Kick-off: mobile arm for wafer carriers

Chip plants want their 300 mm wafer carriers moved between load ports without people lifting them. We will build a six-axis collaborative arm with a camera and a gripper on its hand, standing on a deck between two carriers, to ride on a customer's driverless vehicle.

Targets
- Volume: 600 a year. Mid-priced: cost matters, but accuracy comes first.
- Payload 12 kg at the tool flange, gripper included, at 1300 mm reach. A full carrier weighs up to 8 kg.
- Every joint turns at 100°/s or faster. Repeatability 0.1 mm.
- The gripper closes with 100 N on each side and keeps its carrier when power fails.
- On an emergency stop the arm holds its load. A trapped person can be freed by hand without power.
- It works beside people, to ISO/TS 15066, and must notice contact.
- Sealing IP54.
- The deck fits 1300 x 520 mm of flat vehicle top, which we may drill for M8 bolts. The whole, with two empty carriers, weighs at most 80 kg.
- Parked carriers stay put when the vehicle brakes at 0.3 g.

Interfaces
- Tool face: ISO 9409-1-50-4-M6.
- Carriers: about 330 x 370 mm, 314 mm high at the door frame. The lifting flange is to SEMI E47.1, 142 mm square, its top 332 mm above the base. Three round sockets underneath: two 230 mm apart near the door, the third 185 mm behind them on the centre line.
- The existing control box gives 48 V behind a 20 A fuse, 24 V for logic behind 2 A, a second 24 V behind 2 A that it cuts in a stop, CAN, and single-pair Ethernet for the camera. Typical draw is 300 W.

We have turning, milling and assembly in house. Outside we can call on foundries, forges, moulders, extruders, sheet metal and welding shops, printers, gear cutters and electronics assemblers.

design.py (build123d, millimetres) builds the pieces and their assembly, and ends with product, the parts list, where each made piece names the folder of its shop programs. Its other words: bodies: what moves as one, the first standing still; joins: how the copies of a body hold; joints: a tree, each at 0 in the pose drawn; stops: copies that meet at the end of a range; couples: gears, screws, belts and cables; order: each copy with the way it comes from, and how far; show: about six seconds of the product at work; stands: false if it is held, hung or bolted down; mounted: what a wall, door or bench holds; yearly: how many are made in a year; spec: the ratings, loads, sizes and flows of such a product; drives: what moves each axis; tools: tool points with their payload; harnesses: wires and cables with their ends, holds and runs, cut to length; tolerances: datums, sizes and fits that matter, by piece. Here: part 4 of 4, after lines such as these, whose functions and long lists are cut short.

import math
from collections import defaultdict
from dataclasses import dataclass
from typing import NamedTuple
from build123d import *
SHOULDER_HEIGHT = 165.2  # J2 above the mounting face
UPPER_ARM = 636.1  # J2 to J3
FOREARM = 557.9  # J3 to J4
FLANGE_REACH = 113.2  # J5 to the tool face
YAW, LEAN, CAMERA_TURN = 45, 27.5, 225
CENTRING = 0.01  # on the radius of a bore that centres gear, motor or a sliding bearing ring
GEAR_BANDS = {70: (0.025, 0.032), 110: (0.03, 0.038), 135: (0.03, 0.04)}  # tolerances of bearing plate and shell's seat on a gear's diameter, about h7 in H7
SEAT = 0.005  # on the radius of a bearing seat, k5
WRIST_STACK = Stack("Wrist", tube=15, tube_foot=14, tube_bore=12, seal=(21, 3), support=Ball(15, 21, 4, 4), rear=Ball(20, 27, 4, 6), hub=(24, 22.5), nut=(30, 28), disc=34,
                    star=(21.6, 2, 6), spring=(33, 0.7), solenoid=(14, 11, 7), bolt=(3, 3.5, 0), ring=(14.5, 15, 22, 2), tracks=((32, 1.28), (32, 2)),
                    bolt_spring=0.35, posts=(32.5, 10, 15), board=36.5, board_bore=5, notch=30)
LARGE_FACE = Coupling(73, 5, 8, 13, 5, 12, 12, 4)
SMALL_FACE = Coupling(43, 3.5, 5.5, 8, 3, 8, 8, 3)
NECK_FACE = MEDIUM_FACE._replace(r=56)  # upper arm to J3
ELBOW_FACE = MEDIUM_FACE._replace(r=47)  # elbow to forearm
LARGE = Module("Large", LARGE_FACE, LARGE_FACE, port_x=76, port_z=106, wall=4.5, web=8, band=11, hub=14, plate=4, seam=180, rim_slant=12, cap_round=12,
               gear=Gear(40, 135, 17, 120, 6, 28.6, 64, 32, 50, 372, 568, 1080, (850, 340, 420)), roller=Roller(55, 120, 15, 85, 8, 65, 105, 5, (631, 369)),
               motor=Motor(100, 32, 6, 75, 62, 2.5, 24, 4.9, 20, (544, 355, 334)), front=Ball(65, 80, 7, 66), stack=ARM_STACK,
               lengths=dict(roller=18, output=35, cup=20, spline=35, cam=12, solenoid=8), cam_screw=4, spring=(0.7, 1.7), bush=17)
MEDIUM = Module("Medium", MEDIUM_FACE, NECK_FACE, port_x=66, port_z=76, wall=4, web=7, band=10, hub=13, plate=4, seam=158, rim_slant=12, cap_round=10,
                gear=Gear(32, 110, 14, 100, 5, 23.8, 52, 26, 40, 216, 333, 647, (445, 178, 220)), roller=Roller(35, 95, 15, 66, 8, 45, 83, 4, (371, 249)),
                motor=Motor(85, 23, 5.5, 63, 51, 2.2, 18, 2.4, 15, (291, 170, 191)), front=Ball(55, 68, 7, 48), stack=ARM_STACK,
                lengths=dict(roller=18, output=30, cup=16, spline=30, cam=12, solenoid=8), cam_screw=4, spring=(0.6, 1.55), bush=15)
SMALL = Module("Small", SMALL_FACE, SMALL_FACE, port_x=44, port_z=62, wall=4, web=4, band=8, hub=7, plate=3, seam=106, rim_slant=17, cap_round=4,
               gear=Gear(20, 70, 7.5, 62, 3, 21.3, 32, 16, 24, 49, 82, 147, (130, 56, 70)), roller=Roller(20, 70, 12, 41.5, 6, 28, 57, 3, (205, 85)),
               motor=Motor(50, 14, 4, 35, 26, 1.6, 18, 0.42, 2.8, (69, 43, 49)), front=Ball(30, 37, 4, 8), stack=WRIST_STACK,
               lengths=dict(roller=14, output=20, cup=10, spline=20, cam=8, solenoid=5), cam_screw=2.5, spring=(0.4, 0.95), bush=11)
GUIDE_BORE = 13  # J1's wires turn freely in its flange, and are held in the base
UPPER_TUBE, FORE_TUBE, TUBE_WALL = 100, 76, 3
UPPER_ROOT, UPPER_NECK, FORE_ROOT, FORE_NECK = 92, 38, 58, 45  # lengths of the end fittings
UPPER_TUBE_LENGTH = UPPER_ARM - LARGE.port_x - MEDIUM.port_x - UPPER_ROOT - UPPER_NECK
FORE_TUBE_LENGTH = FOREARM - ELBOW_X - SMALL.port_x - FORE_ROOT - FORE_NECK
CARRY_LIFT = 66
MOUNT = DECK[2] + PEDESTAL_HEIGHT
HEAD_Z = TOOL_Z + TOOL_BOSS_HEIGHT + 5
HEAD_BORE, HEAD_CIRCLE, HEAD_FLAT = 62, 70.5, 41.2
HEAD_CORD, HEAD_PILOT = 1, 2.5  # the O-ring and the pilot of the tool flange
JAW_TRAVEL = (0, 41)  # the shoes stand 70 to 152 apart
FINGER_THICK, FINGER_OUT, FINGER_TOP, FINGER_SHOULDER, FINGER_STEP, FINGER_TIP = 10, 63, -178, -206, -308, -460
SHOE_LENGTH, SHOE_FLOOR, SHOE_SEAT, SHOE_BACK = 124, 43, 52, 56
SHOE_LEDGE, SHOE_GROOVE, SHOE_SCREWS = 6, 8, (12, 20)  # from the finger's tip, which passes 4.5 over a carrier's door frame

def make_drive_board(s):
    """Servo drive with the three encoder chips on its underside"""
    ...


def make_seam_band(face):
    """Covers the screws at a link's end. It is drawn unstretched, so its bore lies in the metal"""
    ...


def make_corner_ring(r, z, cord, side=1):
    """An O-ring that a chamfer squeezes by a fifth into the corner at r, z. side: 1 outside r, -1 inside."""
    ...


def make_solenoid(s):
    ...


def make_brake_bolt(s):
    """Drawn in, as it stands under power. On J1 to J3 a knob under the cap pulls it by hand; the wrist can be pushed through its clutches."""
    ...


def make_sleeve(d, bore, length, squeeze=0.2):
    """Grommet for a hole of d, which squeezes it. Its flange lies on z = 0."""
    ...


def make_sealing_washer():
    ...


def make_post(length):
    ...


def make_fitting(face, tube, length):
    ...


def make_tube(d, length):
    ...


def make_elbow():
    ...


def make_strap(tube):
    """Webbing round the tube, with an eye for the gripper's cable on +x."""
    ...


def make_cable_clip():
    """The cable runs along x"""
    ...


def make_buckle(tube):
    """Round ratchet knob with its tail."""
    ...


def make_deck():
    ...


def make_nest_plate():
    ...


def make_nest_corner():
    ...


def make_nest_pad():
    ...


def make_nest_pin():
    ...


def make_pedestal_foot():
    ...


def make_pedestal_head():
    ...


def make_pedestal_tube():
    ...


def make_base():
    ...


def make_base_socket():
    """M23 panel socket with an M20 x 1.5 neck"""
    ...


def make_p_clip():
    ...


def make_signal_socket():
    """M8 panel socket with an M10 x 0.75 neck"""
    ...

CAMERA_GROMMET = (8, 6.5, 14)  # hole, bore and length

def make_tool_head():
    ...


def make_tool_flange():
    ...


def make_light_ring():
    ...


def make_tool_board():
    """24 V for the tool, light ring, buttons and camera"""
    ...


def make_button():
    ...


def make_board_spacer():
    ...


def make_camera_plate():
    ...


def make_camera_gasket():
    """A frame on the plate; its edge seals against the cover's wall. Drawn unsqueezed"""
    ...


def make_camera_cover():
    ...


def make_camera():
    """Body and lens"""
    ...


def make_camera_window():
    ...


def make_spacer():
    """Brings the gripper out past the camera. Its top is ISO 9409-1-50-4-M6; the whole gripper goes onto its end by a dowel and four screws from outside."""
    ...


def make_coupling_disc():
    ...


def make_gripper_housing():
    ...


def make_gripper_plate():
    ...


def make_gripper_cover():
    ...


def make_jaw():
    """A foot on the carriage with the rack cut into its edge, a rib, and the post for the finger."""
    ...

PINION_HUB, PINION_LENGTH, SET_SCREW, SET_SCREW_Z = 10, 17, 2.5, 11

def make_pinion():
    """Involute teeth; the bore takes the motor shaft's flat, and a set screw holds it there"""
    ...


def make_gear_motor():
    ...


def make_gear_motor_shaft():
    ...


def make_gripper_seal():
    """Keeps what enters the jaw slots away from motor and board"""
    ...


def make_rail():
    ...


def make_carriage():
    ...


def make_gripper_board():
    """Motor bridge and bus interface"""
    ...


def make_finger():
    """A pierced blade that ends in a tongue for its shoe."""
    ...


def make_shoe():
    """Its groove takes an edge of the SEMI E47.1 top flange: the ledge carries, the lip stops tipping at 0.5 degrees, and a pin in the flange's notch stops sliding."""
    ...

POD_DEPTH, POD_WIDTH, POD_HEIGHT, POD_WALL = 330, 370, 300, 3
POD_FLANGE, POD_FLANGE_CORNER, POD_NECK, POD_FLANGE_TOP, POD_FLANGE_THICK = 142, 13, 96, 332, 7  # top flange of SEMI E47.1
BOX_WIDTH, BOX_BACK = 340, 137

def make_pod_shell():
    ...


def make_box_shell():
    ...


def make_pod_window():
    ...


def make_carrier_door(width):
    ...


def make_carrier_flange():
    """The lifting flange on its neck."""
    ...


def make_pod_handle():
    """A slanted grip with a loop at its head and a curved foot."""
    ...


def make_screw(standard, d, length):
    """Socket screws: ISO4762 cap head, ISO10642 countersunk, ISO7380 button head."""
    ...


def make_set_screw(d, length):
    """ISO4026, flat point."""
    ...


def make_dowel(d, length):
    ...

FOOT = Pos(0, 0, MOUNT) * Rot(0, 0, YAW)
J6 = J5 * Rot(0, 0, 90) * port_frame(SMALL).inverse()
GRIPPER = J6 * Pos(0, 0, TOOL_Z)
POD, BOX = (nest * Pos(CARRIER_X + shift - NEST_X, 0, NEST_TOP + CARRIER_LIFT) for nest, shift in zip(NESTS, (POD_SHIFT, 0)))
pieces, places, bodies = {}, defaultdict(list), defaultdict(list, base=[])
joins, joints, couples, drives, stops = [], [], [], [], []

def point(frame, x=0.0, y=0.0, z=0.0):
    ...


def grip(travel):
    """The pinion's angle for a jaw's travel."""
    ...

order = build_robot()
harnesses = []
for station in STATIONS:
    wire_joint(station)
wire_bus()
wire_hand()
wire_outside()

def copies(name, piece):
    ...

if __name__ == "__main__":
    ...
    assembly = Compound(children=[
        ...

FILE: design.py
        *copies("Wrist brake solenoid", make_solenoid(WRIST_STACK)),  # Wrist brake solenoid
        *copies("Wrist brake bolt", make_brake_bolt(WRIST_STACK)),  # Wrist brake bolt
        *copies("Wrist drive board", make_drive_board(WRIST_STACK)),  # Wrist drive board
        *copies("Deck", make_deck()),  # Deck
        *copies("Nest corner", make_nest_corner()),  # Nest corner
        *copies("Nest plate", make_nest_plate()),  # Nest plate
        *copies("Nest pin", make_nest_pin()),  # Nest pin
        *copies("Nest pad", make_nest_pad()),  # Nest pad
        *copies("Signal socket", make_signal_socket()),  # Signal socket
        *copies("Pedestal foot", make_pedestal_foot()),  # Pedestal foot
        *copies("Pedestal tube", make_pedestal_tube()),  # Pedestal tube
        *copies("Pedestal head", make_pedestal_head()),  # Pedestal head
        *copies("Base", make_base()),  # Base
        *copies("Base socket", make_base_socket()),  # Base socket
        *copies("P clip", make_p_clip()),  # P clip
        *copies("Cable guide", make_sleeve(LARGE.bush, GUIDE_BORE, LARGE.web + 3, 0.04)),  # Cable guide
        *copies("Upper arm root", make_fitting(LARGE_FACE, UPPER_TUBE, UPPER_ROOT)),  # Upper arm root
        *copies("Upper arm tube", make_tube(UPPER_TUBE, UPPER_TUBE_LENGTH)),  # Upper arm tube
        *copies("Upper arm neck", make_fitting(NECK_FACE, UPPER_TUBE, UPPER_NECK)),  # Upper arm neck
        *copies("Elbow", make_elbow()),  # Elbow
        *copies("Forearm root", make_fitting(ELBOW_FACE, FORE_TUBE, FORE_ROOT)),  # Forearm root
        *copies("Forearm tube", make_tube(FORE_TUBE, FORE_TUBE_LENGTH)),  # Forearm tube
        *copies("Forearm neck", make_fitting(SMALL_FACE, FORE_TUBE, FORE_NECK)),  # Forearm neck
        *copies("Tool flange", make_tool_flange()),  # Tool flange
        *copies("Tool flange O ring", make_corner_ring(HEAD_BORE / 2, HEAD_Z, HEAD_CORD)),  # Tool flange O ring
        *copies("Board spacer", make_board_spacer()),  # Board spacer
        *copies("Tool board", make_tool_board()),  # Tool board
        *copies("Camera plate", make_camera_plate()),  # Camera plate
        *copies("Camera gasket", make_camera_gasket()),  # Camera gasket
        *copies("Camera", make_camera()),  # Camera
        *copies("Tool head", make_tool_head()),  # Tool head
        *copies("Button", make_button()),  # Button
        *copies("Light ring", make_light_ring()),  # Light ring
        *copies("Camera grommet", make_sleeve(*CAMERA_GROMMET)),  # Camera grommet
        *copies("Sealing washer", make_sealing_washer()),  # Sealing washer
        *copies("Upper arm root band", make_seam_band(LARGE_FACE)),  # Upper arm root band
        *copies("Upper arm neck band", make_seam_band(NECK_FACE)),  # Upper arm neck band
        *copies("Forearm root band", make_seam_band(ELBOW_FACE)),  # Forearm root band
        *copies("Forearm neck band", make_seam_band(SMALL_FACE)),  # Forearm neck band
        *copies("Camera cover", make_camera_cover()),  # Camera cover
        *copies("Camera window", make_camera_window()),  # Camera window
        *copies("Spacer", make_spacer()),  # Spacer
        *copies("Coupling disc", make_coupling_disc()),  # Coupling disc
        *copies("Gripper housing", make_gripper_housing()),  # Gripper housing
        *copies("Gripper plate", make_gripper_plate()),  # Gripper plate
        *copies("Gripper motor", make_gear_motor()),  # Gripper motor
        *copies("Gripper motor shaft", make_gear_motor_shaft()),  # Gripper motor shaft
        *copies("Gripper shaft seal", make_gripper_seal()),  # Gripper shaft seal
        *copies("Pinion", make_pinion()),  # Pinion
        *copies("Set screw", make_set_screw(SET_SCREW, SET_SCREW)),  # Set screw
        *copies("Rail", make_rail()),  # Rail
        *copies("Carriage", make_carriage()),  # Carriage
        *copies("Jaw", make_jaw()),  # Jaw
        *copies("Gripper board", make_gripper_board()),  # Gripper board
        *copies("Gripper cover", make_gripper_cover()),  # Gripper cover
        *copies("Finger", make_finger()),  # Finger
        *copies("Shoe", make_shoe()),  # Shoe
        *copies("Cable clip", make_cable_clip()),  # Cable clip
        *copies("Upper arm strap", make_strap(UPPER_TUBE)),  # Upper arm strap
        *copies("Upper arm buckle", make_buckle(UPPER_TUBE)),  # Upper arm buckle
        *copies("Forearm strap", make_strap(FORE_TUBE)),  # Forearm strap
        *copies("Forearm buckle", make_buckle(FORE_TUBE)),  # Forearm buckle
        *copies("Pod handle", make_pod_handle()),  # Pod handle
        *copies("Pod shell", make_pod_shell()),  # Pod shell
        *copies("Pod door", make_carrier_door(POD_WIDTH - 28 - 2 * POD_WALL)),  # Pod door
        *copies("Pod flange", make_carrier_flange()),  # Pod flange
        *copies("Pod window", make_pod_window()),  # Pod window
        *copies("Box shell", make_box_shell()),  # Box shell
        *copies("Box door", make_carrier_door(BOX_WIDTH - 20 - 2 * POD_WALL)),  # Box door
        *copies("Box flange", make_carrier_flange()),  # Box flange

        *copies("Button screw M3x6", make_screw("ISO7380", 3, 6)),  # Button screw M3x6
        *copies("Button screw M3x8", make_screw("ISO7380", 3, 8)),  # Button screw M3x8
        *copies("Button screw M4x40", make_screw("ISO7380", 4, 40)),  # Button screw M4x40
        *copies("Cap screw M2.5x8", make_screw("ISO4762", 2.5, 8)),  # Cap screw M2.5x8
        *copies("Cap screw M3x5", make_screw("ISO4762", 3, 5)),  # Cap screw M3x5
        *copies("Cap screw M3x6", make_screw("ISO4762", 3, 6)),  # Cap screw M3x6
        *copies("Cap screw M3x8", make_screw("ISO4762", 3, 8)),  # Cap screw M3x8
        *copies("Cap screw M3x10", make_screw("ISO4762", 3, 10)),  # Cap screw M3x10
        *copies("Cap screw M3x14", make_screw("ISO4762", 3, 14)),  # Cap screw M3x14
        *copies("Cap screw M3x20", make_screw("ISO4762", 3, 20)),  # Cap screw M3x20
        *copies("Cap screw M4x8", make_screw("ISO4762", 4, 8)),  # Cap screw M4x8
        *copies("Cap screw M4x12", make_screw("ISO4762", 4, 12)),  # Cap screw M4x12
        *copies("Cap screw M4x18", make_screw("ISO4762", 4, 18)),  # Cap screw M4x18
        *copies("Cap screw M5x16", make_screw("ISO4762", 5, 16)),  # Cap screw M5x16
        *copies("Cap screw M5x18", make_screw("ISO4762", 5, 18)),  # Cap screw M5x18
        *copies("Cap screw M5x30", make_screw("ISO4762", 5, 30)),  # Cap screw M5x30
        *copies("Cap screw M6x20", make_screw("ISO4762", 6, 20)),  # Cap screw M6x20
        *copies("Cap screw M6x35", make_screw("ISO4762", 6, 35)),  # Cap screw M6x35
        *copies("Cap screw M6x50", make_screw("ISO4762", 6, 50)),  # Cap screw M6x50
        *copies("Cap screw M8x20", make_screw("ISO4762", 8, 20)),  # Cap screw M8x20
        *copies("Cap screw M10x30", make_screw("ISO4762", 10, 30)),  # Cap screw M10x30
        *copies("Countersunk screw M3x6", make_screw("ISO10642", 3, 6)),  # Countersunk screw M3x6
        *copies("Countersunk screw M3x8", make_screw("ISO10642", 3, 8)),  # Countersunk screw M3x8
        *copies("Countersunk screw M3x10", make_screw("ISO10642", 3, 10)),  # Countersunk screw M3x10
        *copies("Countersunk screw M3x16", make_screw("ISO10642", 3, 16)),  # Countersunk screw M3x16
        *copies("Countersunk screw M4x10", make_screw("ISO10642", 4, 10)),  # Countersunk screw M4x10
        *copies("Countersunk screw M4x12", make_screw("ISO10642", 4, 12)),  # Countersunk screw M4x12
        *copies("Countersunk screw M4x25", make_screw("ISO10642", 4, 25)),  # Countersunk screw M4x25
        *copies("Countersunk screw M5x12", make_screw("ISO10642", 5, 12)),  # Countersunk screw M5x12
        *copies("Countersunk screw M6x16", make_screw("ISO10642", 6, 16)),  # Countersunk screw M6x16
        *copies("Countersunk screw M6x30", make_screw("ISO10642", 6, 30)),  # Countersunk screw M6x30
        *copies("Dowel 3x8", make_dowel(3, 8)),  # Dowel 3x8
        *copies("Dowel 4x8", make_dowel(4, 8)),  # Dowel 4x8
        *copies("Dowel 4x16", make_dowel(4, 16)),  # Dowel 4x16
        *copies("Dowel 4x20", make_dowel(4, 20)),  # Dowel 4x20
        *copies("Dowel 6x8", make_dowel(6, 8)),  # Dowel 6x8
        *copies("Dowel 6x12", make_dowel(6, 12)),  # Dowel 6x12
        *copies("Post M3x10", make_post(10)),  # Post M3x10
        *copies("Post M3x15", make_post(15)),  # Post M3x15
        *copies("Post M3x25", make_post(25)),  # Post M3x25
    ])


def over_box(lift):
    """Joint values that bring the shoes' ledges just under the box's flange, when that is lifted so far."""
    x, y, z = point(BOX, z=POD_FLANGE_TOP - POD_FLANGE_THICK + lift - 0.1)
    aside = (FOOT.inverse() * J6).position.Y
    out, up = math.sqrt(x * x + y * y - aside * aside), z - FINGER_TIP - SHOE_LEDGE + FLANGE_REACH - MOUNT - SHOULDER_HEIGHT
    turn = math.degrees(math.atan2(y, x) - math.atan2(aside, -out)) + 360 - YAW
    out -= SMALL.port_x + SMALL.port_z
    span = math.hypot(out, up)
    corner = lambda a, b, c: math.degrees(math.acos((a * a + b * b - c * c) / (2 * a * b)))
    shoulder = math.degrees(math.atan2(up, out)) + corner(UPPER_ARM, span, FOREARM) - 90 - LEAN
    elbow = corner(UPPER_ARM, FOREARM, span) - 90 + LEAN
    return {name: round(angle, 3) for name, angle in {"J1": turn, "J2": shoulder, "J3": elbow, "J4": shoulder + elbow, "J5": 0, "J6": -YAW - turn}.items()}


def carry(lift):
    return {"move": {**over_box(lift), "box": lift}, "seconds": 0.2, "steady": True}


def gear_fit(j):
    """The shell's seat lies above the gear's diameter and the bearing plate below it, as limits on the sizes drawn."""
    r, z, (plate, seat) = j.gear.d / 2, j.z_plate + 1, GEAR_BANDS[j.gear.d]

    def band(drawn, low, high):
        return {"features": [{"at": [-r - drawn, 0, z], "size": [round(low - 2 * drawn, 3), round(high - 2 * drawn, 3)]}]}

    return {f"{j.name} shell": band(CENTRING, 0, seat), f"{j.name} bearing plate": band(-SEAT, -plate, 0)}


OPEN, SHUT = grip(JAW_TRAVEL[1] - 0.5), grip(POD_FLANGE / 2 - SHOE_FLOOR + 0.1)
UNDER = -0.4  # the shoes close with the flange in the middle of their grooves
product = {
    "name": "Collaborative arm with gripper, 12 kg, 1300 mm, on a wafer carrier deck",
    "yearly": 600,
    "pieces": pieces,
    "bodies": bodies,
    "joins": joins,
    "joints": joints,
    "stops": stops,
    "couples": couples,
    "drives": drives,
    "tools": [{"on": "Tool flange-1", "at": point(GRIPPER), "payload_kg": 12}],
    "tolerances": gear_fit(LARGE) | gear_fit(MEDIUM) | gear_fit(SMALL),
    "harnesses": harnesses,
    "order": order,
    "show": [{"move": {"J1": 57, "J2": -34.8, "J3": 46.4, "J4": 11.6, "J5": 25, "J6": 30}, "seconds": 1.2},
             {"move": {**over_box(2 * CARRY_LIFT), "grip": OPEN}, "seconds": 1.2},
             *[{"move": over_box(lift), "seconds": 0.2, "steady": True} for lift in (CARRY_LIFT, CARRY_LIFT / 2, UNDER)],
             {"move": {"grip": SHUT}, "seconds": 0.4},
             *[carry(CARRY_LIFT * k / 4) for k in (0, 1, 2, 3, 4, 4, 3, 2, 1, 0)],
             {"move": {**over_box(UNDER), "grip": OPEN}, "seconds": 0.4},
             *[{"move": over_box(lift), "seconds": 0.2, "steady": True} for lift in (CARRY_LIFT / 2, CARRY_LIFT, 2 * CARRY_LIFT)],
             {"move": {"J1": 142.4, "J2": -1.2, "J3": 6, "J4": 4.8, "J6": -7.4}, "seconds": 1.9}],
    "stands": False,
    "mounted": ["Deck-1"],
    # 33 kg of arm; deck and nests 22, pedestal 5, gripper 2 and the carriers 8 are estimates.
    "spec": {"grams": 70000, "volts": 48, "watts": 300, "ip": 54, "mates": [["Tool flange-1", "PCD 50"]],  # the IP number is the arm's; the jaw slots are open
             "work": [{"drive": "grip", "by": "motor", "out": "right jaw", "travel": JAW_TRAVEL[1] - JAW_TRAVEL[0], "newtons": 100, "rated": 1500}]},
}
